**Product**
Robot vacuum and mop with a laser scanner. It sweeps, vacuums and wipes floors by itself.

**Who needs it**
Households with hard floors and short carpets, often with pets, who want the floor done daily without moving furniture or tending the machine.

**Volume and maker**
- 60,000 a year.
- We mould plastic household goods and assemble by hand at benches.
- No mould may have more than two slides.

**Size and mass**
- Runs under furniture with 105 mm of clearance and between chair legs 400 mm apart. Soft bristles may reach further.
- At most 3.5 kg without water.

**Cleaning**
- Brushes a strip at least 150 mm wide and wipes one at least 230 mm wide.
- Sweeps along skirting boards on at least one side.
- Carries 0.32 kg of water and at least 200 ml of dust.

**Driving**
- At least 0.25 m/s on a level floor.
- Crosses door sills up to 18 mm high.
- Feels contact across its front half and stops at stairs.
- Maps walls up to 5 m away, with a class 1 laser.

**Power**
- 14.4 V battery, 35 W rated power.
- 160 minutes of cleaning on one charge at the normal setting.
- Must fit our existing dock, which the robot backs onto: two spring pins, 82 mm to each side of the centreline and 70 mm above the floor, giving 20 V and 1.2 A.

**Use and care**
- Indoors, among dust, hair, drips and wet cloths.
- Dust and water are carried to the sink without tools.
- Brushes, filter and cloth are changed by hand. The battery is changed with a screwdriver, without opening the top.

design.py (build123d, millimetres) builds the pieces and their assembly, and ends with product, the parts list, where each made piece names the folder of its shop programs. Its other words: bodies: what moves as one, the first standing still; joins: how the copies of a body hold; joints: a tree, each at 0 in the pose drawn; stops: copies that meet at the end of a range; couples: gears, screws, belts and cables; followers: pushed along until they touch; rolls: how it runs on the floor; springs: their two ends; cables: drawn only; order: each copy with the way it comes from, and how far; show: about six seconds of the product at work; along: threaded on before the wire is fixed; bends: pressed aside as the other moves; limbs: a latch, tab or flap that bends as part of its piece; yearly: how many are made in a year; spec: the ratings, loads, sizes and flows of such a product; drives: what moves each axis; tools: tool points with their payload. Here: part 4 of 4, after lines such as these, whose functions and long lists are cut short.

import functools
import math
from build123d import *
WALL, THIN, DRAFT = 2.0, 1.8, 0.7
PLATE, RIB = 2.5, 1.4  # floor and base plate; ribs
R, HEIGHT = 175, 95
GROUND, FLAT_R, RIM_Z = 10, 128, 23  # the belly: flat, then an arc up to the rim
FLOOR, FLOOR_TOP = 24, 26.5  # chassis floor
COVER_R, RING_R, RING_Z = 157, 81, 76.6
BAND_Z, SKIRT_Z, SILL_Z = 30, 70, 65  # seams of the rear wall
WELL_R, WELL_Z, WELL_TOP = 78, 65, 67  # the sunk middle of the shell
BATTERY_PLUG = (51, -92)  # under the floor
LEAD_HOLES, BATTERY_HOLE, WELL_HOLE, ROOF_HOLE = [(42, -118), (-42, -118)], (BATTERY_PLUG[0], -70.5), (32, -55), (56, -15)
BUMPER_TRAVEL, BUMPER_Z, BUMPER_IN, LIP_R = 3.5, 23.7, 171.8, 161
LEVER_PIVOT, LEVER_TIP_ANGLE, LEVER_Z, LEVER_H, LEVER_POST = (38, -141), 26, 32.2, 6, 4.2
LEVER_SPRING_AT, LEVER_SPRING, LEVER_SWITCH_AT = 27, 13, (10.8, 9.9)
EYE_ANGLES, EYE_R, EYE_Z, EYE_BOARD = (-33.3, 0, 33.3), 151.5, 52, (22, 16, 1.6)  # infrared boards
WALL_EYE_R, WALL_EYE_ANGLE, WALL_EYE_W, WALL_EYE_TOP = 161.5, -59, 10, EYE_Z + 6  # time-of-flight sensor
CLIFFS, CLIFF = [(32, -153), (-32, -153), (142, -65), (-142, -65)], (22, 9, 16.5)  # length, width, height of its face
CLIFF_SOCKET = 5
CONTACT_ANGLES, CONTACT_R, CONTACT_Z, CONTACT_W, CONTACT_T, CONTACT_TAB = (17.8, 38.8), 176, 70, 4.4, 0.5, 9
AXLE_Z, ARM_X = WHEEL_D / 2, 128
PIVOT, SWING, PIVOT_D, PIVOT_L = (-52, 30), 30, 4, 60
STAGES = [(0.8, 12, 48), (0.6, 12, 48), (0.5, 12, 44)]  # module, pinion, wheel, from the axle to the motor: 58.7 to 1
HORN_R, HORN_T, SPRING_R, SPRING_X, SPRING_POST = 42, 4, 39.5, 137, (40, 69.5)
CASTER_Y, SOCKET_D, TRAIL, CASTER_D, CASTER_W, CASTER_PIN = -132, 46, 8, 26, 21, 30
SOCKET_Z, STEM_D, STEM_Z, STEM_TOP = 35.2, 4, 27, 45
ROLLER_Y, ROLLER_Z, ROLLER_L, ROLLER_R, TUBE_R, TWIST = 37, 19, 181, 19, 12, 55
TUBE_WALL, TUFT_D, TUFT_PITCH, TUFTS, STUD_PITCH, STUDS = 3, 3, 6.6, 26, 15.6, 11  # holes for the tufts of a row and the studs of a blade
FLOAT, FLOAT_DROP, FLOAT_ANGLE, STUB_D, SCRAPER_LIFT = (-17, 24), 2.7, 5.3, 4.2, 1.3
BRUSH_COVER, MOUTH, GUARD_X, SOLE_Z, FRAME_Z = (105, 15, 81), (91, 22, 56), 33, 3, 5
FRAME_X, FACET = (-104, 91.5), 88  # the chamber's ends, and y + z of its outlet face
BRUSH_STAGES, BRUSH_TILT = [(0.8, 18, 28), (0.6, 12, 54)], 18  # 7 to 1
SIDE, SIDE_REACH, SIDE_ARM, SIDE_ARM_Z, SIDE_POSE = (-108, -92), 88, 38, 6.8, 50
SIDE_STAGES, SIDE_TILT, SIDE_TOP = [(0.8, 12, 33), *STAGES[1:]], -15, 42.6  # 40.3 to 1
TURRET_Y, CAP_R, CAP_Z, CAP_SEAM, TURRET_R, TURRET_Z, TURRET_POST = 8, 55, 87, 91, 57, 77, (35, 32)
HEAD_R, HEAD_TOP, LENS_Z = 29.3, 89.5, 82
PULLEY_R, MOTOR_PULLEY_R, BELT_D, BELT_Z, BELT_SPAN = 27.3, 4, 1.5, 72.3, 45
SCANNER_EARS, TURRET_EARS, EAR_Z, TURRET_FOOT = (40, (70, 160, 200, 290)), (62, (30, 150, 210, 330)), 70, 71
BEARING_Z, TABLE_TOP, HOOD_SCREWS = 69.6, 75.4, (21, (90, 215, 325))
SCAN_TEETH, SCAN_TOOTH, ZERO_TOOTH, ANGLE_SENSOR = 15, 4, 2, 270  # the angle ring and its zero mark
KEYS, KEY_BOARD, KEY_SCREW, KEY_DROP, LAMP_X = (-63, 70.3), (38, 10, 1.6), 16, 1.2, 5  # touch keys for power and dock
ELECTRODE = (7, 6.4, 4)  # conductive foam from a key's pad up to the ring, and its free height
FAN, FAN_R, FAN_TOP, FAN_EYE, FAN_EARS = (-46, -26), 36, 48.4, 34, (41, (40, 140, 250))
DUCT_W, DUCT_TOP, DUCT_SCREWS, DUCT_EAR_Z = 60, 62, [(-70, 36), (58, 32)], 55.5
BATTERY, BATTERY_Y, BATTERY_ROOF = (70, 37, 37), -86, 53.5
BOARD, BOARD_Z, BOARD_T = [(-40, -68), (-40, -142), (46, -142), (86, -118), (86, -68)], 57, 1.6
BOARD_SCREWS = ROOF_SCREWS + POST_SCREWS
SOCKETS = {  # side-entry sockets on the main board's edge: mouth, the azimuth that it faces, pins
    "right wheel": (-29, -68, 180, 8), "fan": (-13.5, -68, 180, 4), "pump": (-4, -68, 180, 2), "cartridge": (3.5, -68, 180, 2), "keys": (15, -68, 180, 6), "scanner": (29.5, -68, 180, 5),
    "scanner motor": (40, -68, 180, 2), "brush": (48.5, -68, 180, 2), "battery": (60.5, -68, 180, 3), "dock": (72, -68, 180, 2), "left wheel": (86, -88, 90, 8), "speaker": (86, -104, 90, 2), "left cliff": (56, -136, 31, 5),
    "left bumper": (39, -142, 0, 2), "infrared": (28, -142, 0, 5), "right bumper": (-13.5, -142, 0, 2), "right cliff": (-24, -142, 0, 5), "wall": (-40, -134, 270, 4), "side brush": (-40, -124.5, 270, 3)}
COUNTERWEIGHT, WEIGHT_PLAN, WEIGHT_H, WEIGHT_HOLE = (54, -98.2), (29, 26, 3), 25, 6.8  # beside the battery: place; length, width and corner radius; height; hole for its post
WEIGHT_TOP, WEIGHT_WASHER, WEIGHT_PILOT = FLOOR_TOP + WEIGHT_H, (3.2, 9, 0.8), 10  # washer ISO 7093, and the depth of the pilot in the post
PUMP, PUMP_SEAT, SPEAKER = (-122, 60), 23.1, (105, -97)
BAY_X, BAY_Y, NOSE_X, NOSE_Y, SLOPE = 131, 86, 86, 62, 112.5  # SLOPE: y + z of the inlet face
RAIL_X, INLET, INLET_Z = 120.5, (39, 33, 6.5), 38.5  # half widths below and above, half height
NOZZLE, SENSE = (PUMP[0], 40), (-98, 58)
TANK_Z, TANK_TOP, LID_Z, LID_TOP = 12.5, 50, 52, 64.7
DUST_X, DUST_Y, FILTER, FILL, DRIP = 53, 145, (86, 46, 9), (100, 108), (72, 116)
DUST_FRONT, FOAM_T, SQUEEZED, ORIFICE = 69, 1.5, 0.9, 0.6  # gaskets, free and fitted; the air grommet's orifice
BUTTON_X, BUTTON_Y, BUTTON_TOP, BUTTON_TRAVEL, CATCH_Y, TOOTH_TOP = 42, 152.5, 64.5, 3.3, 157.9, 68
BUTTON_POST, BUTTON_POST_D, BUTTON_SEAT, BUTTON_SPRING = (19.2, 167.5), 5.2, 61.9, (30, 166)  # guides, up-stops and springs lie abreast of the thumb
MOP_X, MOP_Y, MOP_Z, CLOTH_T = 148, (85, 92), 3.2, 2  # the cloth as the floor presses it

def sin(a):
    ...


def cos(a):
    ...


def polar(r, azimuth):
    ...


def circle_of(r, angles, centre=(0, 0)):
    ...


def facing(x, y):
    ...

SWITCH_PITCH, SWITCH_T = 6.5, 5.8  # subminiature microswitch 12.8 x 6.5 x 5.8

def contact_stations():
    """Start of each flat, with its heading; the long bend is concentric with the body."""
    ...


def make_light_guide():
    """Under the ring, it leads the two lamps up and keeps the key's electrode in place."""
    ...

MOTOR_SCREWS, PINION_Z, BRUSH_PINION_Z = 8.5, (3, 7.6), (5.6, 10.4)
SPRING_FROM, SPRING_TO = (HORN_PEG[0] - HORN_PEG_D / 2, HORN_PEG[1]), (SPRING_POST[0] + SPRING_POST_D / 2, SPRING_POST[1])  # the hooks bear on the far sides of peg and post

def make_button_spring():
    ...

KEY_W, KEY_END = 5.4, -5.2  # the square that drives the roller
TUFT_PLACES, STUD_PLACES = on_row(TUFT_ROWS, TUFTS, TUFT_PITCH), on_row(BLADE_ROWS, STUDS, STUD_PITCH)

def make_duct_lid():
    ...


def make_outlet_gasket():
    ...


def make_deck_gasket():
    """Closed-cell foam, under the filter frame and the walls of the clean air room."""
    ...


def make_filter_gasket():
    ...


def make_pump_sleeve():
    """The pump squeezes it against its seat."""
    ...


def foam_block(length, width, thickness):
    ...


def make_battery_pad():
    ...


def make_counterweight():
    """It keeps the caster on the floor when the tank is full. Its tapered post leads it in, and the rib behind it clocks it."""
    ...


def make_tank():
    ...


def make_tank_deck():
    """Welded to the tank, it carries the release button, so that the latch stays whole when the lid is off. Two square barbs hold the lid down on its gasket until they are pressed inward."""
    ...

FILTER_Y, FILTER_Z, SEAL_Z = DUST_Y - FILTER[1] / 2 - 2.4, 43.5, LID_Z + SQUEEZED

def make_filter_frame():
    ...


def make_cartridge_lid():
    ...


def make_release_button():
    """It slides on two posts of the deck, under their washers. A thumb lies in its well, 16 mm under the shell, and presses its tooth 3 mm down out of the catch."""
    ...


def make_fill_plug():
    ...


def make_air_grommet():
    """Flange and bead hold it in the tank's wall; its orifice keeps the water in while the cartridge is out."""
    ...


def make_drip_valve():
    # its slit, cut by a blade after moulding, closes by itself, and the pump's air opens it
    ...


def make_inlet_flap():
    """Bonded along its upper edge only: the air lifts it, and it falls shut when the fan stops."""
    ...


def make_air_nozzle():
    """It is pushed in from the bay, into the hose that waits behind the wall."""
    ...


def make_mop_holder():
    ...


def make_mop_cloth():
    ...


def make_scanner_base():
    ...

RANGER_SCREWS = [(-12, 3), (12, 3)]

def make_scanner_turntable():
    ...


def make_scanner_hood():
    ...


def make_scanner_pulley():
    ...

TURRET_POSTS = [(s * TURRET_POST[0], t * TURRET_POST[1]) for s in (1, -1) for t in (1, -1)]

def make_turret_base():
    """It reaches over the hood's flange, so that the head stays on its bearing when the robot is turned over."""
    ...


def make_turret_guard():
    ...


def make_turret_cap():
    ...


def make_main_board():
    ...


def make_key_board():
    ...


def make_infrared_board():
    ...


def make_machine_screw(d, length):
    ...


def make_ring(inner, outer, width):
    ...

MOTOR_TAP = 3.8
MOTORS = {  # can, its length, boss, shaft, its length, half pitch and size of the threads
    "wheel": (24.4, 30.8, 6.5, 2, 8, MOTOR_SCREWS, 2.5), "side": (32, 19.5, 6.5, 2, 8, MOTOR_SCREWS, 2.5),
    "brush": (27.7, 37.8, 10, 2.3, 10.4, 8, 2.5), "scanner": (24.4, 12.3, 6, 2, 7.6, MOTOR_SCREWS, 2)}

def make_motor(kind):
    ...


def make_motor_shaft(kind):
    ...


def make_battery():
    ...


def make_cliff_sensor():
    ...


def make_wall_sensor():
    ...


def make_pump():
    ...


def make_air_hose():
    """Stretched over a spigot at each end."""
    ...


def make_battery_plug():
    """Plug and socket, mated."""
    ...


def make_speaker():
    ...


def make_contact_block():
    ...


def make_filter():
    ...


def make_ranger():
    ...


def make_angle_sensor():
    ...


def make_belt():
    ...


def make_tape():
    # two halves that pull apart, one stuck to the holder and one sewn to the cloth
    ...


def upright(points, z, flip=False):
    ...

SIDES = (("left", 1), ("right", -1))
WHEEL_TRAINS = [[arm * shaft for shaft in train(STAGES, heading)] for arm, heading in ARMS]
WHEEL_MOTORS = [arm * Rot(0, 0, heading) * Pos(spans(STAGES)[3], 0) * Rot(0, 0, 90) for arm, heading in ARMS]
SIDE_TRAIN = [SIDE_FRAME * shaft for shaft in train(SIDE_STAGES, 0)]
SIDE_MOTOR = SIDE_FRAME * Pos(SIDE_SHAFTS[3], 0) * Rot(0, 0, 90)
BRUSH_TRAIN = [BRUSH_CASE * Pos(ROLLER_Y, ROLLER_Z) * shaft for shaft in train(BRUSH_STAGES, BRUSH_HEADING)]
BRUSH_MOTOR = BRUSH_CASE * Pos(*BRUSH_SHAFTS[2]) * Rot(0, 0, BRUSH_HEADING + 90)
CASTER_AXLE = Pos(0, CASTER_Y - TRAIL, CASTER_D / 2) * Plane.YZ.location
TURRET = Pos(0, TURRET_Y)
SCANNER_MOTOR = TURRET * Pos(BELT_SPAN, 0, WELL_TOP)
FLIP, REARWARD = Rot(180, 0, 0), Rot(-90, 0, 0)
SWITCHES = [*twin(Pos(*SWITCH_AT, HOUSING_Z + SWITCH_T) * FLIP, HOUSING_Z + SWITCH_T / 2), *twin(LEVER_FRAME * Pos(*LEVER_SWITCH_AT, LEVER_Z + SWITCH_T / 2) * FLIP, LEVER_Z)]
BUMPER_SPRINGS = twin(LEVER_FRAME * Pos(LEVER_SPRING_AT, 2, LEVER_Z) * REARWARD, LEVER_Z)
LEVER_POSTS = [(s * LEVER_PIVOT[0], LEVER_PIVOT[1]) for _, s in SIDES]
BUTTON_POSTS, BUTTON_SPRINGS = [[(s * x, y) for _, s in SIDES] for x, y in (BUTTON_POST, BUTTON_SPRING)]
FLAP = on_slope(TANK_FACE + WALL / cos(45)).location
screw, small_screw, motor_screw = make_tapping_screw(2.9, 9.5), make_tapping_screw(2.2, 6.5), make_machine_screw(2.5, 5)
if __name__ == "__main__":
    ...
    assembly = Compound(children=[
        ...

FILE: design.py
        Pos() * make_duct_lid(),  # Duct lid-1
        *[at * small_screw for at in upright(DUCT_SCREWS, DUCT_EAR_Z + THIN)],  # Duct screw
        Pos(0, BATTERY_Y, GROUND + PLATE) * make_battery(),  # Battery-1
        Pos(*BATTERY_PLUG, FLOOR) * make_battery_plug(),  # Battery plug-1
        Pos(0, BATTERY_Y, BATTERY_ROOF - WALL - 3) * make_battery_pad(),  # Battery pad-1
        Pos(*COUNTERWEIGHT, FLOOR_TOP) * make_counterweight(),  # Counterweight-1
        Pos(*COUNTERWEIGHT, WEIGHT_TOP) * make_ring(*WEIGHT_WASHER),  # Counterweight washer-1
        Pos(*COUNTERWEIGHT, WEIGHT_TOP + WEIGHT_WASHER[2]) * screw,  # Counterweight screw-1
        Pos(0, 0, BOARD_Z) * make_main_board(),  # Main board-1
        *[at * small_screw for at in upright(BOARD_SCREWS, BOARD_Z + BOARD_T)],  # Board screw
        *[Pos(0, y, EAR_Z) * make_key_board() for y in KEYS],  # Key board
        *[Pos(s * KEY_SCREW, y, EAR_Z + KEY_BOARD[2]) * small_screw for y in KEYS for s in (1, -1)],  # Key board screw
        *[Pos(0, y - KEY_DROP, RING_Z - THIN - 0.1) * make_light_guide() for y in KEYS],  # Light guide
        *[Pos(0, y - KEY_DROP, EAR_Z + KEY_BOARD[2]) * foam_block(*ELECTRODE) for y in KEYS],  # Key electrode
        *[Rot(0, 0, a) * Pos(0, EYE_BOARD[2] / 2 - EYE_R, EYE_Z) * Rot(90, 0, 0) * make_infrared_board() for a in EYE_ANGLES],  # Infrared board
        Rot(0, 0, WALL_EYE_ANGLE) * Pos(0, -WALL_EYE_R, EYE_Z - 6) * make_wall_sensor(),  # Wall sensor-1
        *[facing(x, y) * make_cliff_sensor() for x, y in CLIFFS],  # Cliff sensor
        Pos(*SPEAKER, FLOOR_TOP + 5) * FLIP * make_speaker(),  # Speaker-1
        Pos(*PUMP, FLOOR_TOP) * make_pump(),  # Air pump-1
        Pos(NOZZLE[0], PUMP[1] + 9.5, NOZZLE[1]) * REARWARD * make_air_hose(),  # Air hose-1
        Pos(*PUMP, FLOOR_TOP) * make_pump_sleeve(),  # Pump sleeve-1
        Pos(NOZZLE[0], BAY_Y - 0.02, NOZZLE[1]) * REARWARD * make_air_nozzle(),  # Air nozzle-1
        Pos(SENSE[0], BAY_Y, SENSE[1]) * make_contact_block(),  # Contact block-1
        TURRET * make_scanner_base(),  # Scanner base-1
        *[TURRET * at * small_screw for at in upright(circle_of(*SCANNER_EARS), EAR_Z + 1.6)],  # Scanner screw
        SCANNER_MOTOR * make_motor("scanner"),  # Scanner motor-1
        SCANNER_MOTOR * make_motor_shaft("scanner"),  # Scanner motor shaft-1
        *[SCANNER_MOTOR * Pos(s * MOTOR_SCREWS, 0, THIN) * make_machine_screw(2, 4) for s in (1, -1)],  # Scanner motor screw
        TURRET * Pos(BELT_SPAN, 0, BELT_Z) * make_scanner_pulley(),  # Scanner pulley-1
        TURRET * Pos(0, 0, BELT_Z) * make_belt(),  # Scanner belt-1
        TURRET * Pos(0, 0, BEARING_Z) * make_ring(20, 23.3, 4),  # Scanner bearing inner ring-1
        TURRET * Pos(0, 0, BEARING_Z) * make_ring(23.7, 27, 4),  # Scanner bearing outer ring-1
        TURRET * Pos(0, 0, WELL_TOP + THIN) * make_ring(5, 15.6, 4.4),  # Scanner power coil-1
        TURRET * Rot(0, 0, ANGLE_SENSOR) * Pos(0, 0, WELL_TOP + THIN) * make_angle_sensor(),  # Scanner angle sensor-1
        TURRET * make_scanner_turntable(),  # Scanner turntable-1
        TURRET * make_ranger(),  # Scanner laser ranger-1
        *[TURRET * Pos(x * 1.5, y, TABLE_TOP + 4.8) * small_screw for x, y in RANGER_SCREWS],  # Ranger screw
        TURRET * make_scanner_hood(),  # Scanner hood-1
        *[TURRET * at * small_screw for at in upright(circle_of(*HOOD_SCREWS), HEAD_TOP - 2.4)],  # Hood screw
        TURRET * make_turret_base(),  # Turret base-1
        *[TURRET * at * small_screw for at in upright(circle_of(*TURRET_EARS), TURRET_FOOT + 1.6)],  # Turret screw
        TURRET * make_turret_guard(),  # Turret guard-1
        *[TURRET * at * small_screw for at in upright(TURRET_POSTS, TURRET_Z + 1.6)],  # Guard screw
        TURRET * make_turret_cap(),  # Turret cap-1
        Pos() * make_tank(),  # Tank-1
        Pos() * make_tank_deck(),  # Tank deck-1
        Pos() * make_filter_frame(),  # Filter frame-1
        Pos(0, 0, LID_Z) * make_deck_gasket(),  # Deck gasket-1
        Pos(0, FILTER_Y, FILTER_Z) * make_filter_gasket(),  # Filter gasket-1
        Pos(0, FILTER_Y, FILTER_Z + SQUEEZED) * make_filter(),  # Filter-1
        Pos() * make_cartridge_lid(),  # Cartridge lid-1
        Pos() * make_release_button(),  # Release button-1
        *[at * make_button_spring() for at in upright(BUTTON_SPRINGS, LID_Z)],  # Button spring
        *[at * make_ring(3.2, 7, 0.5) for at in upright(BUTTON_POSTS, BUTTON_SEAT)],  # Button washer
        *[at * small_screw for at in upright(BUTTON_POSTS, BUTTON_SEAT + 0.5)],  # Button screw
        Pos(*FILL, LID_Z) * make_fill_plug(),  # Fill plug-1
        Pos(NOZZLE[0], BAY_Y + 0.2, NOZZLE[1]) * REARWARD * make_air_grommet(),  # Air grommet-1
        *[Pos(s * DRIP[0], DRIP[1], TANK_Z) * make_drip_valve() for _, s in SIDES],  # Drip valve
        FLAP * make_inlet_flap(),  # Inlet flap-1
        Pos(0, NOSE_Y, 57.2) * REARWARD * make_outlet_gasket(),  # Outlet gasket-1
        Pos(SENSE[0], BAY_Y + 0.05, SENSE[1]) * REARWARD * foam_block(13, 5, 0.2),  # Contact pad-1
        Pos() * make_mop_holder(),  # Mop holder-1
        Pos() * make_mop_cloth(),  # Mop cloth-1
        *[at * make_tape() for at in upright([(29, 122), (-29, 122), (0, 155)], CLOTH_T)],  # Mop tape
    ])


# The product

def made(name, material, finish, **more):
    return {name: {"folder": name.lower().replace(" ", "_"), "material": material, "finish": finish, **more}}


def bought(name, what, material=None, finish=None, grams=None, **more):
    return {name: {"bought": what, **({"material": material, "finish": finish, "grams": grams} if material else {}), **more}}


def motor_unit(name, kind, what, grams):
    pitch, d = MOTORS[kind][5:]
    threads = [{"male": False, "d": d, "pitch": {2: 0.4, 2.5: 0.45}[d], "from": [s * pitch, 0, 0], "to": [s * pitch, 0, -MOTOR_TAP]} for s in (1, -1)]
    return {**bought(name, what, "steel", "zinc steel", grams, threads=threads), **bought(name + " shaft", what, "steel", "steel", 1.1 if kind == "wheel" else 0.35)}


def copies(name, *numbers):
    return [f"{name}-{n}" for n in numbers or (1,)]


def ones(*names):
    return [name + "-1" for name in names]


def up_to(name, count, first=1):
    return copies(name, *range(first, first + count))


def where(place, *point):
    return [round(v, 3) for v in (place * Pos(*point or (0, 0, 0))).position]


def hinge(name, on, at, axis, **more):
    return {"name": name, "type": "hinge", "on": on, "moves": name, "at": list(at), "axis": axis, **more}


def slide(name, on, at, axis, travel, **more):
    return {"name": name, "type": "slide", "on": on, "moves": name, "at": list(at), "axis": axis, "range": [0, travel], **more}


def put(names, way=None, travel=20, **more):
    return {"put": [names] if isinstance(names, str) else names, **({"from": way, "travel": travel} if way else {}), **more}


def group(name, *steps):
    return {"group": name, "steps": list(steps)}


def ratio(stages):
    return math.prod(wheel / pinion for _, pinion, wheel in stages)


def gearing(names, gears, stages):
    return [{"follows": b, "drive": a, "ratio": -wheel / pinion, "between": [h, g]} for a, b, g, h, (_, pinion, wheel) in zip(names, names[1:], gears, gears[1:], stages)]


X, Y, UP, DOWN, FRONT, RIGHT = [1, 0, 0], [0, 1, 0], [0, 0, 1], [0, 0, -1], [0, -1, 0], [-1, 0, 0]
MATT, GLOSS, BLACK, WHITE, SMOKE, GREY = "#404042 plastic", "#121214 plastic", "#262628 plastic", "#ecebe4 plastic", "#4a4d52 plastic", "#77797c plastic"
WHEEL_MOTOR = "brushed DC motor 370, 12 V 1.9 A stall, 5600 rpm, 0.005 N m rated, 0.026 N m stall, with Hall encoder and suppression capacitors"
BLOWER = "brushless DC fan motor with impeller and volute, 72 mm, 14.4 V 22 W, 17000 rpm, 3000 Pa, with driver and Hall speed encoder"
MICROSWITCH = "hinge-lever microswitch 12.8 x 6.5 x 5.8, 30 V 1 A, trips at 0.8 N"
SCANNER_BEARING, SEALED_BEARING = "thin ball bearing 6704 ZZ, 20 x 27 x 4", "sealed ball bearing MR128 2RS, 8 x 12 x 3.5"

PIECES = {}

for entry in (
    *[made(n, "ABS", BLACK) for n in ("Chassis", "Base plate", "Bumper strip", "Left grille", "Right grille", "Left wheel cover", "Right wheel cover", "Wheel hub",
                                      "Brush frame", "Duct", "Duct lid", "Scanner base", "Scanner turntable", "Scanner hood", "Release button", "Mop holder")],
    *[made(n, "ABS", GREY) for n in ("Brush cover", "Roller tube", "Roller drive cap", "Roller idle cap", "Filter frame", "Air nozzle")],
    *[made(n, "ABS", SMOKE) for n in ("Tank", "Tank deck", "Cartridge lid")],
    *[made(n, "PC-ABS", MATT) for n in ("Upper shell", "Top cover", "Bumper")],
    *[made(n, "PC-ABS", GLOSS) for n in ("Turret base", "Turret guard", "Turret cap")],
    made("Dished ring", "PC", GLOSS), made("Bumper window", "PC", GLOSS), made("Light guide", "PC", "clear"),
    *[made(n, "PA6-GF30", BLACK) for n in ("Left gear arm", "Right gear arm", "Left arm lid", "Right arm lid", "Side gear case", "Side gear lid", "Brush gear case", "Brush gear lid")],
    *[made(n, "acetal (POM)", WHITE) for n in ("First gear", "Axle gear", "Side gear", "Brush cluster gear", "Bumper lever", "Bearing block", "Scanner pulley")],
    *[made(n, "PA6", "#ddd3b8 plastic") for n in ("Motor pinion", "Second gear", "Brush pinion", "Brush drive gear")],
    made("Side brush core", "acetal (POM)", BLACK), made("Caster fork", "acetal (POM)", BLACK), made("Caster roller", "acetal (POM)", BLACK), made("Tyre", "TPE", "black rubber"), made("Side brush hub", "TPE", "black rubber"),
    *[made(n, "rubber EPDM", "black rubber") for n in ("Roller blade", "Inlet flap")],
    *[made(n, "silicone", "#9a9c9e plastic") for n in ("Scraper", "Fill plug", "Air grommet", "Drip valve")], made("Suction boot", "silicone", "black rubber"),
    *[made(n, "foam", "black") for n in ("Blower gasket", "Outlet gasket", "Deck gasket", "Filter gasket", "Exhaust foam", "Battery pad", "Pump sleeve")], made("Mop cloth", "fabric", "#8e9196"),
    *[made(n, "spring steel", "steel") for n in ("Wheel spring", "Bumper spring")], made("Button spring", "stainless steel 304", "stainless steel"),
    *[made(n, "cold-heading steel C10C", "zinc steel") for n in ("Caster stem", "Side brush shaft")], made("Charging contact", "brass C260", "nickel"), made("Counterweight", "sintered steel", "blackened steel"),
    *[made(n, "FR4", "green") for n in ("Main board", "Key board", "Infrared board")],
    *[bought(n + " screw", "TAPPING 2.9x9.5") for n in ("Shell", "Deck", "Base", "Wheel cover", "Wheel", "Brush case", "Blower", "Counterweight")],
    *[bought(n + " screw", "TAPPING 2.2x6.5") for n in ("Strip", "Lever", "Arm", "Brush lid", "Duct", "Board", "Key board", "Scanner", "Ranger", "Hood", "Turret", "Guard", "Button")],
    bought("Motor screw", "ISO7045 M2.5x5"), bought("Brush motor screw", "ISO7045 M2.5x5"), bought("Scanner motor screw", "ISO7045 M2x4"),  # with a patch of thread lock
    bought("Side gear screw", "TAPPING 2.9x13"), bought("Lever washer", "ISO7089 M2.5"), bought("Button washer", "ISO7089 M3"),
    bought("Counterweight washer", "large plain washer ISO 7093, 3.2 x 9 x 0.8", "steel", "zinc steel", 0.35),
    bought("Pivot pin", "ISO2338 4x60"), bought("Gear pin", "ISO2338 2x14"), bought("Brush gear pin", "ISO2338 2x12"), bought("Caster axle", "ISO2338 3x30"),
    bought("Caster clip", "DIN6799 3.2"), bought("Wheel bearing inner ring", "BEARING 6800"), bought("Wheel bearing outer ring", "BEARING 6800"),
    bought("Scanner bearing inner ring", SCANNER_BEARING, "steel", "steel", 2.6), bought("Scanner bearing outer ring", SCANNER_BEARING, "steel", "steel", 3.2),
    bought("Brush bearing inner ring", SEALED_BEARING, "steel", "steel", 0.45), bought("Brush bearing outer ring", SEALED_BEARING, "steel", "steel", 0.65),
    bought("Roller bush", "sintered bronze bush 3 x 8 x 4", "sintered bronze", "bronze", 1.1), bought("Roller pin", "grooved pin with round head ISO 8746, 3 x 12", "steel", "steel", 0.85),
    motor_unit("Wheel motor", "wheel", WHEEL_MOTOR, 52), bought("Wheel encoder", WHEEL_MOTOR, "FR4", "green", 2), bought("Encoder magnet", WHEEL_MOTOR, "ferrite", "black", 1),
    motor_unit("Side brush motor", "side", "brushed DC motor 500, 12 V 0.7 A stall, 6500 rpm, 0.0015 N m rated, 0.009 N m stall, with suppression capacitors", 45),
    motor_unit("Brush motor", "brush", "brushed DC motor 385, 12 V 4.3 A stall, 9500 rpm, 0.008 N m rated, 0.05 N m stall, with suppression capacitors", 75),
    motor_unit("Scanner motor", "scanner", "brushed DC motor 300, 6 V 0.32 A stall, 5000 rpm, 0.0006 N m rated, 0.0032 N m stall, with suppression capacitor", 21.6),
    bought("Blower", BLOWER, "PBT", "black plastic", 120), bought("Blower impeller", BLOWER, "PBT", GREY, 25),
    bought("Microswitch", MICROSWITCH, "pbt", "black plastic", 0.5), bought("Microswitch lever", MICROSWITCH, "stainless steel 301", "stainless steel", 0.1),
    bought("Battery", "lithium-ion battery pack 4S1P 18650, 14.4 V 3.2 Ah, with protection board and thermistor", "plastic", "#2a62b8 plastic", 205),
    bought("Air pump", "diaphragm air pump 5 V 0.6 W", "plastic", WHITE, 18), bought("Air hose", "silicone hose 3 x 5", "silicone", "#d8d8d0 plastic", 0.2, tube=5),
    bought("Battery plug", "latching wire-to-wire connector, 3 pins, 3.96 mm pitch, 10 A", "nylon", WHITE, 2.2),
    bought("Speaker", "film-cone voice speaker 28 mm, 8 ohm 1 W", "zinc steel", "zinc steel", 5.5),
    bought("Cliff sensor", "infrared cliff sensor 3.3 V 20 mA, in a PC housing with a 4-pin socket", "PC", GLOSS, 2.5), bought("Wall sensor", "time-of-flight sensor module 3.3 V 20 mA", "FR4", "green", 1),
    bought("Key electrode", "self-adhesive conductive foam pad 7 x 6.4 x 4", "foam", GREY, 0.05),
    bought("Contact block", "spring contact block, 4 pins, 1 A", "PBT", "black plastic", 1), bought("Contact pad", "self-adhesive gold contact pad 13 x 5", "brass", "gold", 0.1),
    bought("Scanner laser ranger", "laser triangulation ranger 5 V 0.8 W, 6 m, class 1, with receiving coil and optical link", "plastic", "black plastic", 18),
    bought("Scanner power coil", "inductive power coil with driver and optical link, 5 V 1 W", "ferrite", "copper", 4),
    bought("Scanner angle sensor", "slotted optical encoder switch 3.3 V", "plastic", "black plastic", 0.3),
    bought("Scanner belt", "round drive belt 1.5 mm, endless, 195 long", "polyurethane", "orange", 0.4, flexible=True),
    bought("Side bristles", "nylon bristle tuft", "nylon", "#1c1c1c plastic", 0.3, flexible=True), bought("Roller bristles", "nylon bristle tuft with its staple, 10 long", "nylon", "#1c1c1c plastic", 0.06),
    bought("Filter", "pleated HEPA filter 86 x 46 x 9", "paper", "white", 7), bought("Mop tape", "hook-and-loop pad 50 x 20, hook side self-adhesive", "fabric", "black", 0.5),
):
    PIECES.update(entry)

BODIES, JOINTS, COUPLES, JOINS, STOPS, FOLLOWERS, SPRING_ENDS, WHEEL_STEPS = {"body": ["Chassis-1"]}, [], [], [], [], [], [], []
for n, (side, s) in enumerate(SIDES, 1):
    arm, lid, cover = (f"{side.title()} {what}-1" for what in ("gear arm", "arm lid", "wheel cover"))
    my = lambda *names: [f"{name}-{n}" for name in names]
    pins, swing, out, inward = up_to("Gear pin", 2, 2 * n - 1), side + " suspension", [s, 0, 0], [-s, 0, 0]
    shafts = [f"{side} {what}" for what in ("wheel", "second gear", "first gear", "wheel rotor")]
    BODIES.update({
        swing: [arm, lid, *pins, *my("Wheel motor", "Wheel encoder", "Wheel bearing outer ring"), *up_to("Motor screw", 2, 2 * n - 1), *up_to("Arm screw", 4, 4 * n - 3)],
        shafts[0]: my("Wheel hub", "Tyre", "Axle gear", "Wheel screw", "Wheel bearing inner ring"), shafts[1]: my("Second gear"), shafts[2]: my("First gear"),
        shafts[3]: my("Wheel motor shaft", "Motor pinion", "Encoder magnet"), side + " drop switch": my("Microswitch lever"),
        side + " bumper lever": my("Bumper lever"), side + " bumper switch": copies("Microswitch lever", n + 2)})
    JOINTS += [hinge(swing, "body", (s * ARM_X, *PIVOT), RIGHT, range=[0, SWING], lifted=True), *[hinge(name, swing, where(at), X) for name, at in zip(shafts, WHEEL_TRAINS[n - 1])],
               hinge(side + " bumper lever", "body", (*LEVER_POSTS[n - 1], LEVER_Z), [0, 0, s], range=[0, 7]),
               *[hinge(f"{side} {what} switch", "body", where(SWITCHES[k], -5.4, 5.3, SWITCH_T / 2), [0, 0, s], range=[0, 10.5]) for what, k in (("drop", n - 1), ("bumper", n + 1))]]
    COUPLES += gearing(shafts, my("Axle gear", "Second gear", "First gear", "Motor pinion"), STAGES)
    STOPS += [{"joint": swing, "at": a, "between": [arm, cover]} for a in (0, SWING)]
    FOLLOWERS += [{"joint": side + " drop switch", "between": [*my("Microswitch lever"), arm], "toward": -1},
                  {"joint": side + " bumper lever", "between": [*my("Bumper lever"), "Bumper-1"], "toward": -1},
                  {"joint": side + " bumper switch", "between": [f"Microswitch lever-{n + 2}", *my("Bumper lever")], "toward": -1}]
    SPRING_ENDS += [{"copy": f"Wheel spring-{n}", "from": [swing, [s * SPRING_X, *SPRING_FROM]], "to": ["body", [s * SPRING_X, *SPRING_TO]]},
                    {"copy": f"Bumper spring-{n}", "from": [side + " bumper lever", where(BUMPER_SPRINGS[n - 1])], "to": ["body", where(BUMPER_SPRINGS[n - 1], 0, 0, LEVER_SPRING)]}]
    JOINS += [*[[pin, arm, "press"] for pin in pins], [*my("Wheel bearing outer ring"), arm, "press"], [*my("Wheel bearing inner ring", "Axle gear"), "press"], [*my("Motor pinion", "Wheel motor shaft"), "press"],
              [*my("Tyre", "Wheel hub"), "overmould"], [*my("Pivot pin"), cover, "press"], [*my("Microswitch"), cover, "press"], [f"Microswitch-{n + 2}", "Chassis-1", "snap"],
              [*my("Charging contact"), "Upper shell-1", "press"], [*my("Light guide"), "Dished ring-1", "glue"], [*my("Key electrode", "Key board"), "glue"], [*my("Drip valve"), "Tank-1", "snap"],
              [*my("Roller blade"), "Roller tube-1", "snap"]]
    WHEEL_STEPS += [
        group(side + " wheel", put(my("Wheel hub")), put(my("Tyre"), out, 25)),  # the tyre is moulded on
        group(side + " arm", put(arm), put(my("Wheel motor", "Wheel motor shaft", "Wheel encoder", "Encoder magnet"), inward, 50), put(up_to("Motor screw", 2, 2 * n - 1), out), put(my("Motor pinion"), out),
              put(my("Wheel bearing inner ring", "Wheel bearing outer ring"), out, 25), put(pins, out), put(my("Axle gear", "First gear"), out, 35), put(my("Second gear"), out), put(lid, out),
              put(up_to("Arm screw", 4, 4 * n - 3), out), put(f"@{side} wheel", inward, 45), put(my("Wheel screw"), inward, 35)),
        group(side + " wheel module", put(cover), put(f"@{side} arm", path=[[0, 2.5, 0], [0, 0, -60]]), put(my("Pivot pin"), out, 70), put(my("Microswitch", "Microswitch lever"), UP), put(my("Wheel spring"), UP))]

SIDE_AXES, BRUSH_AXES = ["side brush", "side second gear", "side first gear", "side brush rotor"], ["main brush", "brush cluster gear", "brush rotor"]
BODIES.update({
    "caster": ones("Caster fork", "Caster stem", "Caster clip", "Caster axle"), "caster roller": ones("Caster roller"),
    "side brush": ones("Side gear", "Side brush shaft", "Side brush core", "Side brush hub") + up_to("Side bristles", 3), "side second gear": ["Second gear-3"], "side first gear": ["First gear-3"],
    "side brush rotor": ["Side brush motor shaft-1", "Motor pinion-3"],
    "brush float": ones("Brush frame", "Brush gear case", "Brush gear lid", "Brush motor", "Brush cover", "Scraper", "Bearing block", "Roller bush", "Brush bearing outer ring")
    + up_to("Brush case screw", 2) + up_to("Brush lid screw", 3) + up_to("Brush motor screw", 2) + up_to("Brush gear pin", 2),
    "main brush": ones("Roller tube", "Roller drive cap", "Roller idle cap", "Roller pin", "Brush drive gear", "Brush bearing inner ring") + up_to("Roller blade", 2) + up_to("Roller bristles", 2 * TUFTS),
    "brush cluster gear": ones("Brush cluster gear"), "brush rotor": ones("Brush motor shaft", "Brush pinion"),
    "scanner": ones("Scanner turntable", "Scanner bearing outer ring", "Scanner laser ranger", "Scanner hood") + up_to("Ranger screw", 2) + up_to("Hood screw", 3),
    "scanner rotor": ones("Scanner motor shaft", "Scanner pulley"), "fan": ones("Blower impeller"),
    "bumper": ones("Bumper", "Bumper window", "Bumper strip") + up_to("Strip screw", 7),
    "cartridge": ones("Tank", "Tank deck", "Deck gasket", "Filter frame", "Filter gasket", "Filter", "Cartridge lid", "Fill plug", "Air grommet", "Inlet flap", "Contact pad", "Mop holder", "Mop cloth")
    + up_to("Button spring", 2) + up_to("Button washer", 2) + up_to("Button screw", 2) + up_to("Drip valve", 2) + up_to("Mop tape", 3),
    "release button": ones("Release button")})
JOINTS += [
    hinge("caster", "body", (0, CASTER_Y, SOCKET_Z), UP), hinge("caster roller", "caster", where(CASTER_AXLE), X),
    *[hinge(name, "body", where(at), UP) for name, at in zip(SIDE_AXES, SIDE_TRAIN)],
    hinge("brush float", "body", (0, *FLOAT), X, range=[-FLOAT_DROP, FLOAT_ANGLE], holds_by="load", lifted=True), *[hinge(name, "brush float", where(at), X) for name, at in zip(BRUSH_AXES, BRUSH_TRAIN)],
    hinge("scanner", "body", (0, TURRET_Y, BELT_Z), UP), hinge("scanner rotor", "body", where(SCANNER_MOTOR), UP), hinge("fan", "body", (*FAN, FLOOR), UP),
    slide("bumper", "body", (0, -R, EYE_Z), Y, BUMPER_TRAVEL),  # struck on one side, it also moves sideways in its slots
    slide("cartridge", "body", (0, 130, BAND_Z), Y, 115, comes_out=True, after={"release button": BUTTON_TRAVEL}),
    slide("release button", "cartridge", (0, BUTTON_POST[1], BUTTON_SEAT), DOWN, BUTTON_TRAVEL)]
COUPLES += [*gearing(SIDE_AXES, ["Side gear-1", "Second gear-3", "First gear-3", "Motor pinion-3"], SIDE_STAGES), *gearing(BRUSH_AXES, ones("Brush drive gear", "Brush cluster gear", "Brush pinion"), BRUSH_STAGES),
            {"follows": "scanner rotor", "drive": "scanner", "between": ones("Scanner pulley", "Scanner turntable"), "belt": "Scanner belt-1"}]
STOPS += [{"joint": "brush float", "at": -FLOAT_DROP, "between": ones("Brush frame", "Base plate")}, {"joint": "brush float", "at": FLOAT_ANGLE, "between": ones("Brush frame", "Chassis")},
          *[{"joint": "bumper", "at": a, "between": ones("Bumper strip", "Chassis")} for a in (0, BUMPER_TRAVEL)], {"joint": "cartridge", "at": 0, "between": ones("Tank", "Chassis")},
          {"joint": "release button", "at": 0, "between": ones("Release button", "Button washer")}, {"joint": "release button", "at": BUTTON_TRAVEL, "between": ones("Release button", "Tank deck")}]
SPRING_ENDS += [{"copy": f"Button spring-{n}", "from": ["cartridge", [*at, LID_Z]], "to": ["release button", [*at, BUTTON_TOP - THIN]]} for n, at in enumerate(BUTTON_SPRINGS, 1)]
# The welds are ultrasonic, on energy directors. The top cover, brush cover, side brush, mop holder and cartridge lid come off their snaps by hand.
JOINS += [[*ones(a, b), how] for how, pairs in {
    "snap": [("Top cover", "Upper shell"), ("Brush cover", "Brush frame"), ("Side brush core", "Side brush shaft"), ("Suction boot", "Chassis"), ("Cartridge lid", "Tank deck"), ("Fill plug", "Tank deck"), ("Air grommet", "Tank"),
             ("Scraper", "Brush cover"), ("Caster axle", "Caster fork"), ("Mop holder", "Tank")],
    "press": [("Caster stem", "Caster fork"), ("Side gear", "Side brush shaft"), ("Brush pinion", "Brush motor shaft"),
              ("Brush bearing outer ring", "Brush gear case"), ("Brush bearing inner ring", "Brush drive gear"),
              ("Roller pin", "Roller idle cap"), ("Roller bush", "Bearing block"), ("Air pump", "Pump sleeve"), ("Air hose", "Air nozzle"), ("Air hose", "Air pump"),
              ("Scanner pulley", "Scanner motor shaft"), ("Scanner bearing inner ring", "Scanner base"),
              ("Scanner bearing outer ring", "Scanner turntable")],
    "glue": [("Bumper window", "Bumper"), ("Turret cap", "Turret guard"), ("Speaker", "Chassis"), ("Battery pad", "Chassis"), ("Exhaust foam", "Chassis"), ("Blower gasket", "Duct"), ("Outlet gasket", "Duct"), ("Contact pad", "Cartridge lid"),
             ("Inlet flap", "Tank"), ("Scanner power coil", "Scanner base"), ("Scanner angle sensor", "Scanner base"), ("Roller drive cap", "Roller tube"), ("Roller idle cap", "Roller tube"), ("Air nozzle", "Chassis"),
             ("Contact block", "Chassis"), ("Battery plug", "Chassis"), ("Pump sleeve", "Chassis"), ("Deck gasket", "Tank deck"), ("Filter gasket", "Filter frame")],
    "overmould": [("Side brush hub", "Side brush core")],
    "weld": [("Duct lid", "Duct"), ("Tank deck", "Tank")]}.items() for a, b in pairs]
JOINS += [["Motor pinion-3", "Side brush motor shaft-1", "press"], ["Brush gear pin-1", "Brush gear lid-1", "press"], ["Brush gear pin-2", "Brush gear case-1", "press"],
          *[[pin, "Side gear case-1", "press"] for pin in up_to("Gear pin", 2, 5)], *[[tuft, "Side brush hub-1", "overmould"] for tuft in up_to("Side bristles", 3)],
          *[[tuft, "Roller tube-1", "press"] for tuft in up_to("Roller bristles", 2 * TUFTS)],
          *[j for tape in up_to("Mop tape", 3) for j in ([tape, "Mop holder-1", "glue"], [tape, "Mop cloth-1", "sew"])]]

ORDER = [
    put("Chassis-1"),
    group("caster wheel", put("Caster roller-1"), put("Caster axle-1", X, 30)),
    group("caster", put("Caster fork-1"), put("Caster stem-1", DOWN, 40), put("@caster wheel", DOWN, 25)), put("@caster", DOWN, 40), put("Caster clip-1", RIGHT, 10),
    put("Suction boot-1", [0, cos(45), sin(45)], 25),
    group("brush gear lid", put("Brush gear lid-1"), put("Brush gear pin-1", RIGHT)),
    group("brush module", put("Brush frame-1"), put("Brush gear case-1", X), put(up_to("Brush case screw", 2), X, 25), put(ones("Brush motor", "Brush motor shaft"), path=[[-11, 0, 0], [0, -40, 0]]),
          put(up_to("Brush motor screw", 2), X), put("Brush gear pin-2", X), put(ones("Brush bearing inner ring", "Brush bearing outer ring"), X),
          put(ones("Brush drive gear", "Brush pinion"), X, 25), put("Brush cluster gear-1", X), put("@brush gear lid", X), put(up_to("Brush lid screw", 3), X)),
    put("@brush module", DOWN, 50),  # the boot's bead is then drawn into the frame through the open chamber
    put(ones("Blower", "Blower impeller"), UP, 60), put(up_to("Blower screw", 3), UP, 50), put(ones("Exhaust foam", "Speaker"), UP, 50),
    group("duct", put("Duct-1"), put("Duct lid-1", UP), put("Blower gasket-1", DOWN)), put("@duct", UP, 30), put(up_to("Duct screw", 2), UP, 25), put("Outlet gasket-1", Y),
    put("Contact block-1", path=[[0, -4.5, 0], [0, 0, 25]]), put("Pump sleeve-1", UP, 50), group("pump", put("Air pump-1"), put("Air hose-1", Y)), put("@pump", UP, 50), put("Air nozzle-1", Y),
    group("side shaft", put("Side brush shaft-1"), put("Side gear-1", UP)),
    group("side gearbox", put("Side gear case-1"), put(ones("Side brush motor", "Side brush motor shaft"), UP), put(up_to("Motor screw", 2, 5), DOWN), put("Motor pinion-3", DOWN), put(up_to("Gear pin", 2, 5), DOWN),
          put("First gear-3", DOWN), put("@side shaft", DOWN), put("Second gear-3", DOWN), put("Side gear lid-1", DOWN, 30)),
    put("@side gearbox", UP, 70), put(up_to("Side gear screw", 2), UP, 55),
    *[put([f"Microswitch-{n}", f"Microswitch lever-{n}"], UP, 50) for n in (3, 4)], put(up_to("Bumper lever", 2), UP, 50), put(up_to("Lever washer", 2), UP, 45), put(up_to("Lever screw", 2), UP, 45),
    put(up_to("Bumper spring", 2), UP, 45), put(up_to("Infrared board", 3) + ["Wall sensor-1"], UP, 35),
    *WHEEL_STEPS, put("@left wheel module", UP, 80), put("@right wheel module", UP, 80), put(up_to("Wheel cover screw", 6), UP, 50),
    put("Counterweight-1", UP, 50), put("Counterweight washer-1", UP, 25), put("Counterweight screw-1", UP, 35),
    # With the board in, all leads are plugged into it; those of the battery and the cliff sensors hang through the floor, to be plugged there before the base plate is closed.
    put("Main board-1", UP), put(up_to("Board screw", 6), UP, 25), put("Battery plug-1", DOWN, 30), put(ones("Left grille", "Right grille"), UP, 50),
    group("cartridge lid", put("Cartridge lid-1"), put("Contact pad-1", FRONT)),
    group("cartridge", put("Tank-1"), put("Air grommet-1", FRONT), put(up_to("Drip valve", 2), DOWN), put("Inlet flap-1", UP), put("Tank deck-1", UP), put(ones("Fill plug", "Deck gasket") + up_to("Button spring", 2), UP),
          put("Release button-1", UP), put(up_to("Button washer", 2), UP), put(up_to("Button screw", 2), UP), put("Filter frame-1", UP), put("Filter gasket-1", UP), put("Filter-1", UP), put("@cartridge lid", UP)),
    put("@cartridge", Y, 120),
    group("scanner", put("Scanner base-1"), put(ones("Scanner motor", "Scanner motor shaft"), DOWN), put(up_to("Scanner motor screw", 2), UP), put(ones("Scanner pulley", "Scanner power coil", "Scanner angle sensor"), UP),
          put(ones("Scanner bearing inner ring", "Scanner bearing outer ring"), UP), put("Scanner turntable-1", UP), put("Scanner belt-1", in_place="wound"), put("Scanner laser ranger-1", UP),
          put(up_to("Ranger screw", 2), UP), put("Scanner hood-1", UP), put(up_to("Hood screw", 3), UP)),
    # The shell is fitted out on the bench. Its leads hang from it, with slack enough to plug them into the main board while it is held 60 mm above the chassis.
    group("shell", put("Upper shell-1"), put(up_to("Charging contact", 2), Y), put("@scanner", UP, 30), put(up_to("Scanner screw", 4), UP, 30), put(up_to("Key board", 2), UP), put(up_to("Key board screw", 4), UP),
          put(up_to("Key electrode", 2), UP), put("Turret base-1", UP, 25), put(up_to("Turret screw", 4), UP, 25)),
    put("@shell", UP, 30), put(up_to("Shell screw", 8), DOWN, 60), put(up_to("Deck screw", 2), UP),
    group("ring", put("Dished ring-1"), put(up_to("Light guide", 2), DOWN)), put("@ring", UP), put("Top cover-1", UP, 30),
    put("Turret guard-1", UP), put(up_to("Guard screw", 4), UP, 25), put("Turret cap-1", UP),
    group("bumper", put("Bumper-1"), put("Bumper window-1", FRONT, 130)), put("@bumper", FRONT, 190), put("Bumper strip-1", DOWN, 30), put(up_to("Strip screw", 7), DOWN, 30),
    put("Battery pad-1", DOWN, 55), put("Battery-1", DOWN, 55),
    group("base", put("Base plate-1"), put(up_to("Cliff sensor", 4), UP)), put("@base", DOWN, 30), put(up_to("Base screw", 7), DOWN, 30),
    group("side brush", put("Side brush core-1"), put("Side brush hub-1", DOWN), *[put(f"Side bristles-{k + 1}", [cos(SIDE_POSE + 120 * k), sin(SIDE_POSE + 120 * k), 0]) for k in range(3)]),  # the hub is moulded round the core and the tufts
    put("@side brush", DOWN),
    group("bearing block", put("Bearing block-1"), put("Roller bush-1", X)),
    group("roller", put("Roller tube-1"), *[put(f"Roller bristles-{n}", where(Location(Plane.YZ) * Rot(*at.orientation), 0, 0, 1), 6) for n, at in enumerate(TUFT_PLACES, 1)],  # on a tufting machine
          put("Roller blade-1", Y), put("Roller blade-2", FRONT), put("Roller drive cap-1", X), put("Roller idle cap-1", RIGHT), put("@bearing block", RIGHT), put("Roller pin-1", RIGHT)),
    put("@roller", turn={"at": [FRAME_X[1] + KEY_END, ROLLER_Y, ROLLER_Z], "axis": FRONT, "angle": 4.2}, path=[[KEY_END + 0.8, 0, -0.3], [0, 0, -45]]),
    group("brush cover", put("Brush cover-1"), put("Scraper-1", DOWN)),
    put("@brush cover", turn={"at": [0, BRUSH_COVER[1] + 0.5, FRAME_Z], "axis": RIGHT, "angle": 10}, path=[[0, 1.6, 0], [0, 0, -25]]),  # hooked in at the front and swung shut
    group("mop", put("Mop holder-1"), put(up_to("Mop tape", 3), DOWN), put("Mop cloth-1", DOWN)), put("@mop", DOWN)]


def cable(d, colour, *route):
    """A point that moves starts with its body's name."""
    stations = [p if len(p) == 4 else ("body", *p) for p in route]
    points = [Vector(p[1:]) for p in stations]
    legs = [(b - a).normalized() for a, b in zip(points, points[1:])]
    ways = [legs[0], *[(a + b).normalized() for a, b in zip(legs, legs[1:])], legs[-1]]
    return {"d": d, "finish": colour + " plastic", "through": [[s[0], [round(v, 1) for v in p], [round(v, 2) for v in way]] for s, p, way in zip(stations, points, ways)]}


def lead(d, colour, socket, offset, *route):
    """A cable from a socket of the main board, so far off its middle."""
    x, y, azimuth, _ = SOCKETS[socket]
    out, level = polar(1, azimuth), BOARD_Z + BOARD_T + 2.4
    return cable(d, colour, *[(x - offset * out[1] + k * out[0], y + offset * out[0] + k * out[1], level) for k in (-0.4, 2.5)], *route)


def mirrored(route):
    return [(-x, y, z) for x, y, z in route]


def motor_lug(place, kind, side):
    d, length = MOTORS[kind][:2]
    return where(place, side * 0.33 * d, 0, -length - 2.2)


def aside(route, x=0.0, y=0.0, z=0.0):
    return [(p[0] + x, p[1] + y, p[2] + z) for p in route]


def slack(x):
    """The loop behind the main board that lets the shell be lifted with its leads plugged in."""
    return [(x, -59, 54), (x, -58, 39), (x, -49, 36), (x, -47, 53)]


ENCODER_PLUGS = [[where(at, x, -10, -MOTORS["wheel"][1] - 5.1) for x in (-1, 1)] for at in WHEEL_MOTORS]
CLIFF_PLUGS = [[where(facing(x, y), 0, CLIFF[1] / 2 + out, 22.3) for out in (CLIFF_SOCKET + 2, 2)] for x, y in CLIFFS]
EYE_PLUGS = [(*polar(EYE_R + 2.2, a), EYE_Z + EYE_BOARD[1] / 2 - 0.5) for a in EYE_ANGLES]
TAB_END = (*contact_stations()[-1][1], CONTACT_Z)
DROP_ROUTE, BUMP_ROUTE = [(95, -68, 67.5), (96, -44, 67.9), (101, -31, 67.9), (108, -28, 67.9)], [(44, -140, 45), (53, -122, 43), (55.5, -121, 35)]
FRONT_CLIFF, SIDE_CLIFF = [(41, -118, 28), (40, -121, 20), (32, -133, 21)], [(43, -118, 28), (48, -113, 18.5), (63, -100, 16.5), (85, -72, 16.5), (118, -61, 21.5)]
REAR_ROUTE, DOCK_ROUTE = [(-14, -58, 57), (-50, -56, 55), (-76, -44, 55), (-82, -10, 55), (-88, 30, 55)], [(100, 45, 62), (104, 72, 72), (105, 85, 73), (109, 110, 71.5), TAB_END]

# Rails: battery 14.4 V, with fuse, plugs and leads for 10 A, against 8.9 A with every drive at its limit; dock 20 V 1.2 A to the charger; 5 V 2 A from the converter; 3.3 V 0.5 A from the regulator.
# Switched off, only the keys are fed (60 uA in all). The power key or the dock starts the converter, and the controller holds it on.
# The controller enables the charger, and ends the charge by current, time and the pack's thermistor.
# The battery's own lead ends in a plug under the floor; all other cables start on the main board. A cable of many cores is drawn as one strand or one pair
# Wheel motors (1.9 A stall): one DRV8871 bridge each, limited to 1.5 A; Hall encoders and drop switches to timer and pin inputs; cables "left wheel" and "right wheel".
# Brush motor (4.3 A stall): a DRV8870 bridge that limits it to 3 A, with a shunt that shows a jam; cable "brush".
# Side brush motor (0.7 A stall): low-side switch with a shunt that shows a jam, and a 0.25 A resettable fuse; cable "side brush".
# Fan (1.5 A): own driver on the motor rail, with speed command and speed signal; cable "fan". Pump (0.12 A): low-side switch on 5 V; cable "pump".
# Scanner motor (0.32 A): low-side switch on 5 V; cable "scanner motor". Power coil and laser (0.2 A): high-side switch on 5 V; ranger data to the mapping computer; angle sensor; cable "scanner".
# Cliff sensors to four analogue inputs, bumper switches, infrared boards, keys and contact block to pin inputs, wall sensor on I2C, speaker on the amplifier: cables of these names.
# Stop: a cliff, a dropped wheel or a jam makes the controller turn the drivers off. The power key opens the motor rail's switch without the controller, and a watchdog reset switches all off.
CABLES = [
    *[lead(1.2, "grey", "left cliff", k, (60 + k, -144, 56), (56 + k, -139, 50), (43 + k / 2, -121, 38), *route, *end) for k, route, end in ((-2, FRONT_CLIFF, CLIFF_PLUGS[0]), (2, SIDE_CLIFF, CLIFF_PLUGS[2]))],
    *[lead(1.2, "grey", "right cliff", k, (-26 + k, -150, 57), (-31 + k, -144, 51), (-41 + k / 2, -122, 38), *mirrored(route), *end) for k, route, end in ((2, FRONT_CLIFF, CLIFF_PLUGS[1]), (-2, SIDE_CLIFF, CLIFF_PLUGS[3]))],
    lead(1, "green", "infrared", -3, (20, -149, 65), (0, -148, 69), (-40, -146, 69), (-72, -134, 68), (-83, -129.5, 64), EYE_PLUGS[0]),
    lead(1, "green", "infrared", 0, (22, -152, 63), (8, -153.7, 66.5), (1, -153.7, 64), EYE_PLUGS[1]),
    lead(1, "green", "infrared", 3, (36, -149, 65), (56, -143, 68), (74, -134, 68), (83, -129.5, 64), EYE_PLUGS[2]),
    lead(1.2, "green", "wall", 0, (-52, -133, 60.5), (-68, -126, 58), (-84, -114, 54), (-105, -102, 54), (-122, -88, 60), (-134, -84.5, 63), (*polar(WALL_EYE_R, WALL_EYE_ANGLE), WALL_EYE_TOP)),
    lead(1.2, "grey", "cartridge", 0, (-1, -59, 58), *aside(REAR_ROUTE, y=1.5, z=-1.5), (SENSE[0] + 1, 62, 57), (SENSE[0], BAY_Y - 5, SENSE[1])),
    lead(1.4, "red", "dock", -1, *slack(67), (67, -34, 57), (88, 0, 56), *DOCK_ROUTE),
    lead(1.4, "black", "dock", 1, *slack(64.5), (52, -42, 57.5), (20, -43, 56), (2, -50, 54), *aside(REAR_ROUTE[1:], x=-1.5, y=-1.5), *mirrored(DOCK_ROUTE))]

for k, colour in ((1, "red"), (-1, "black")):
    CABLES += [
        lead(1.4, colour, "brush", k, *aside([(46, -45, 60), (54, -23, 58), (56, -15, 50)], x=-k), (50 - k, -8, 36 + 6 * k), ("brush float", 48.5, -2 + 2 * k, 31 + 8.5 * k), ("brush float", *motor_lug(BRUSH_MOTOR, "brush", -k))),
        lead(1.2, colour, "side brush", k, (-50, -124 - k, 63), (-58 - 2 * k, -120 + 3 * (1 - k), 68), (-60 - 2.5 * k, -108 - 9 * k, 68), motor_lug(SIDE_MOTOR, "side", k)),
        lead(1, colour, "pump", k, *aside(REAR_ROUTE, z=1.2 + 0.6 * k), (-102, 50 + k, 62), (-112 + 4 * k, 56 + 2 * k, 65.5), (PUMP[0] + 4.2 * k, PUMP[1], FLOOR_TOP + 37)),
        lead(1, colour, "scanner motor", k, *slack(41 - 0.6 * k), (41 - k, -34, 55.5), (41 + 3 * k, -12, 53), motor_lug(SCANNER_MOTOR, "scanner", k)),
        lead(2.2, colour, "battery", -3.96 * k, *aside([(58, -60, 55), (55, -62, 41), (*BATTERY_HOLE, 26), (BATTERY_PLUG[0], -77, 20.5), (BATTERY_PLUG[0], BATTERY_PLUG[1] + 8, 20)], x=2 * k)),
        cable(2.2, colour, (BATTERY_PLUG[0] + 2 * k, BATTERY_PLUG[1] - 8, 20), (49.5 + 1.5 * k, -104 - k, 20.7), (42, -103 - 1.3 * k, 22), (BATTERY[0] / 2, -97 - 1.3 * k, 22)),
        lead(1.4, colour, "left wheel", k - 3, *aside([(96, -89, 57), (98, -86, 47), (95, -77, 44), (93.5, -71, 48)], x=0.75 * k), ("left suspension", *ENCODER_PLUGS[0][k > 0])),
        lead(1.4, colour, "right wheel", k - 3, *aside([(-38, -60.5, 60.5), (-54, -66, 57), (-68, -80, 54), (-86, -84, 47), (-94.5, -78, 45), (-93.5, -71, 48)], z=0.75 * k), ("right suspension", *ENCODER_PLUGS[1][k > 0])),
        lead(0.8, colour, "keys", 3 + k, *slack(22 + 0.45 * k), *aside([(27, -52, 62), (27, -56, 67), (21, -58, 68.3)], y=0.45 * k), (3, KEYS[0] + 3.4 + k, 68.4), (-1.8 * (1 - k), KEYS[0] + 3.4, EAR_Z)),
        lead(0.8, colour, "keys", k - 3, *aside([*slack(24.5), (31, -51, 61), (37, -52, 67), (50, -44, 68), (68, -12, 68), (70, 15, 68), (61, 43, 68), (40, 59, 68), (18, 64, 68)], x=-0.45 * k),
             (3, KEYS[1] + 2 + k, 68.3), (-1.8 * (1 - k), KEYS[1] + 3.4, EAR_Z)),
        lead(1.4, colour, "fan", 2 * k, *aside([(-16, -55, 59.5), (-21, -50, 54), (-22, -50, FAN_TOP - 1)], x=-k)),
        lead(1, colour, "left wheel", 6 + k, *aside([(94, -78, 64.5), *DROP_ROUTE], z=0.6 * k), where(SWITCHES[0], -2.54 * (1 - k), -5, 2.9)),
        lead(1, colour, "right wheel", 6 + k, *aside([(-41, -62, 62.5), (-58, -70, 63), (-76, -80, 65), (-90, -78, 67), *mirrored(DROP_ROUTE)], z=0.6 * k), where(SWITCHES[1], -2.54 * (1 - k), -5, 2.9)),
        lead(1, colour, "left bumper", k, *aside([(39.5, -149, 57), (41, -147.5, 50), *BUMP_ROUTE], x=0.6 * k), where(SWITCHES[2], -2.54 * (1 - k), -5, 2.9)),
        lead(1, colour, "right bumper", -k, *aside([(-18, -147, 57), (-30, -146, 49), *mirrored(BUMP_ROUTE)], x=-0.6 * k), where(SWITCHES[3], -2.54 * (1 - k), -5, 2.9)),
        lead(1, colour, "speaker", k, *aside([(96, -103, 56), (98, -101, 40), (SPEAKER[0] - 8, SPEAKER[1] - 4, FLOOR_TOP + 2.6)], y=k)),
        lead(0.3, colour, "scanner", k - 3, *aside([*slack(31), (32, -53, 61), (31, -53, 67), (27, -46, 69.2), (19.5, -25.8, 68.5), (15, -18, 68.5), (6, -2.4, 68.5), (3.9, 1.2, 69)], x=-0.4 * k)),
        lead(0.7, colour, "scanner", 3 + k, *aside([*slack(27.5), (29.5, -54, 61), (28, -53, 67), (21, -47, 69.4), (2, -29, 69.4), (0, TURRET_Y - 24.2, 69.4)], x=-0.5 * k))]

MIDDLE_TUFTS = [f"Roller bristles-{n}" for n, at in enumerate(TUFT_PLACES, 1) if abs(at.position.Z) < INLET[0] + 3]  # the boot's end rises with the frame, out of their way

product = {
    "name": "Robot vacuum and mop with laser scanner",
    "yearly": 60000,
    "pieces": PIECES, "bodies": BODIES, "joins": JOINS, "joints": JOINTS, "stops": STOPS, "couples": COUPLES, "followers": FOLLOWERS, "springs": SPRING_ENDS,
    "bends": [ones("Suction boot", "Brush frame"), ones("Suction boot", "Tank"), *[["Suction boot-1", tuft] for tuft in MIDDLE_TUFTS], *[[tuft, "Tyre-2"] for tuft in up_to("Side bristles", 3)]],
    "limbs": [{"name": "inlet flap", "of": "Inlet flap-1", "box": [[-45, -10, -1], [45, INLET[2] + 1, 2]], "at": where(FLAP, 0, INLET[2] + 1, 0.5), "axis": X, "range": [0, 55]}],
    "rolls": {"along": FRONT, "wheels": [["left wheel", "Tyre-1"], ["right wheel", "Tyre-2"], ["caster roller", "Caster roller-1"]]},
    "drives": [
        *[{"joint": side + " wheel", "by": [f"Wheel motor-{n}", f"Wheel motor shaft-{n}"], "rated": 0.22, "peak": 0.8, "speed": 490, "brake": False} for n, (side, _) in enumerate(SIDES, 1)],
        {"joint": "main brush", "by": ones("Brush motor", "Brush motor shaft"), "rated": 0.045, "peak": 0.2, "speed": 6900, "brake": False},
        {"joint": "side brush", "by": ones("Side brush motor", "Side brush motor shaft"), "rated": 0.04, "peak": 0.2, "speed": 810, "brake": False},
        {"joint": "scanner", "by": ones("Scanner motor", "Scanner motor shaft"), "rated": 0.003, "peak": 0.01, "speed": 1800, "brake": False},
        {"joint": "fan", "by": ones("Blower", "Blower impeller"), "rated": 0.009, "peak": 0.015, "speed": 102000, "brake": False}],
    "tools": [{"on": "Tank-1", "at": [0, 120, TANK_Z], "payload_kg": 0.32}],
    "cables": CABLES,
    "order": ORDER,
    "show": [
        {"move": {"roll": 300, "side brush": 720, "main brush": 2160, "scanner": 1080, "fan": 3600}, "seconds": 2.2, "steady": True},
        {"move": {"bumper": BUMPER_TRAVEL, "scanner": 1260}, "seconds": 0.4},
        {"move": {"roll": 150, "bumper": 0, "brush float": FLOAT_ANGLE, "side brush": 1080, "main brush": 3240, "scanner": 1800, "fan": 5400}, "seconds": 1.2},
        {"move": {"release button": BUTTON_TRAVEL, "brush float": 0}, "seconds": 0.4}, {"move": {"cartridge": 110}, "seconds": 1}, {"move": {"cartridge": 0}, "seconds": 0.8},
        {"move": {"release button": 0}, "seconds": 0.3}],
    "spec": {"size": [2 * R, 2 * R, HEIGHT], "grams": 3000, "volts": 14.4, "watts": 35, "run_hours": 2.67,
             "flows": [{"of": "air", "in": [15, MOUTH[2] - 2, FRAME_Z], "out": [FAN[0] + 40, FAN[1] - 24, 38], "bore": 6}, {"of": "water", "in": [*FILL, TANK_TOP - 4], "out": [*DRIP, TANK_Z - 4], "bore": 0.5}]},  # the water's way ends above the closed slit
}
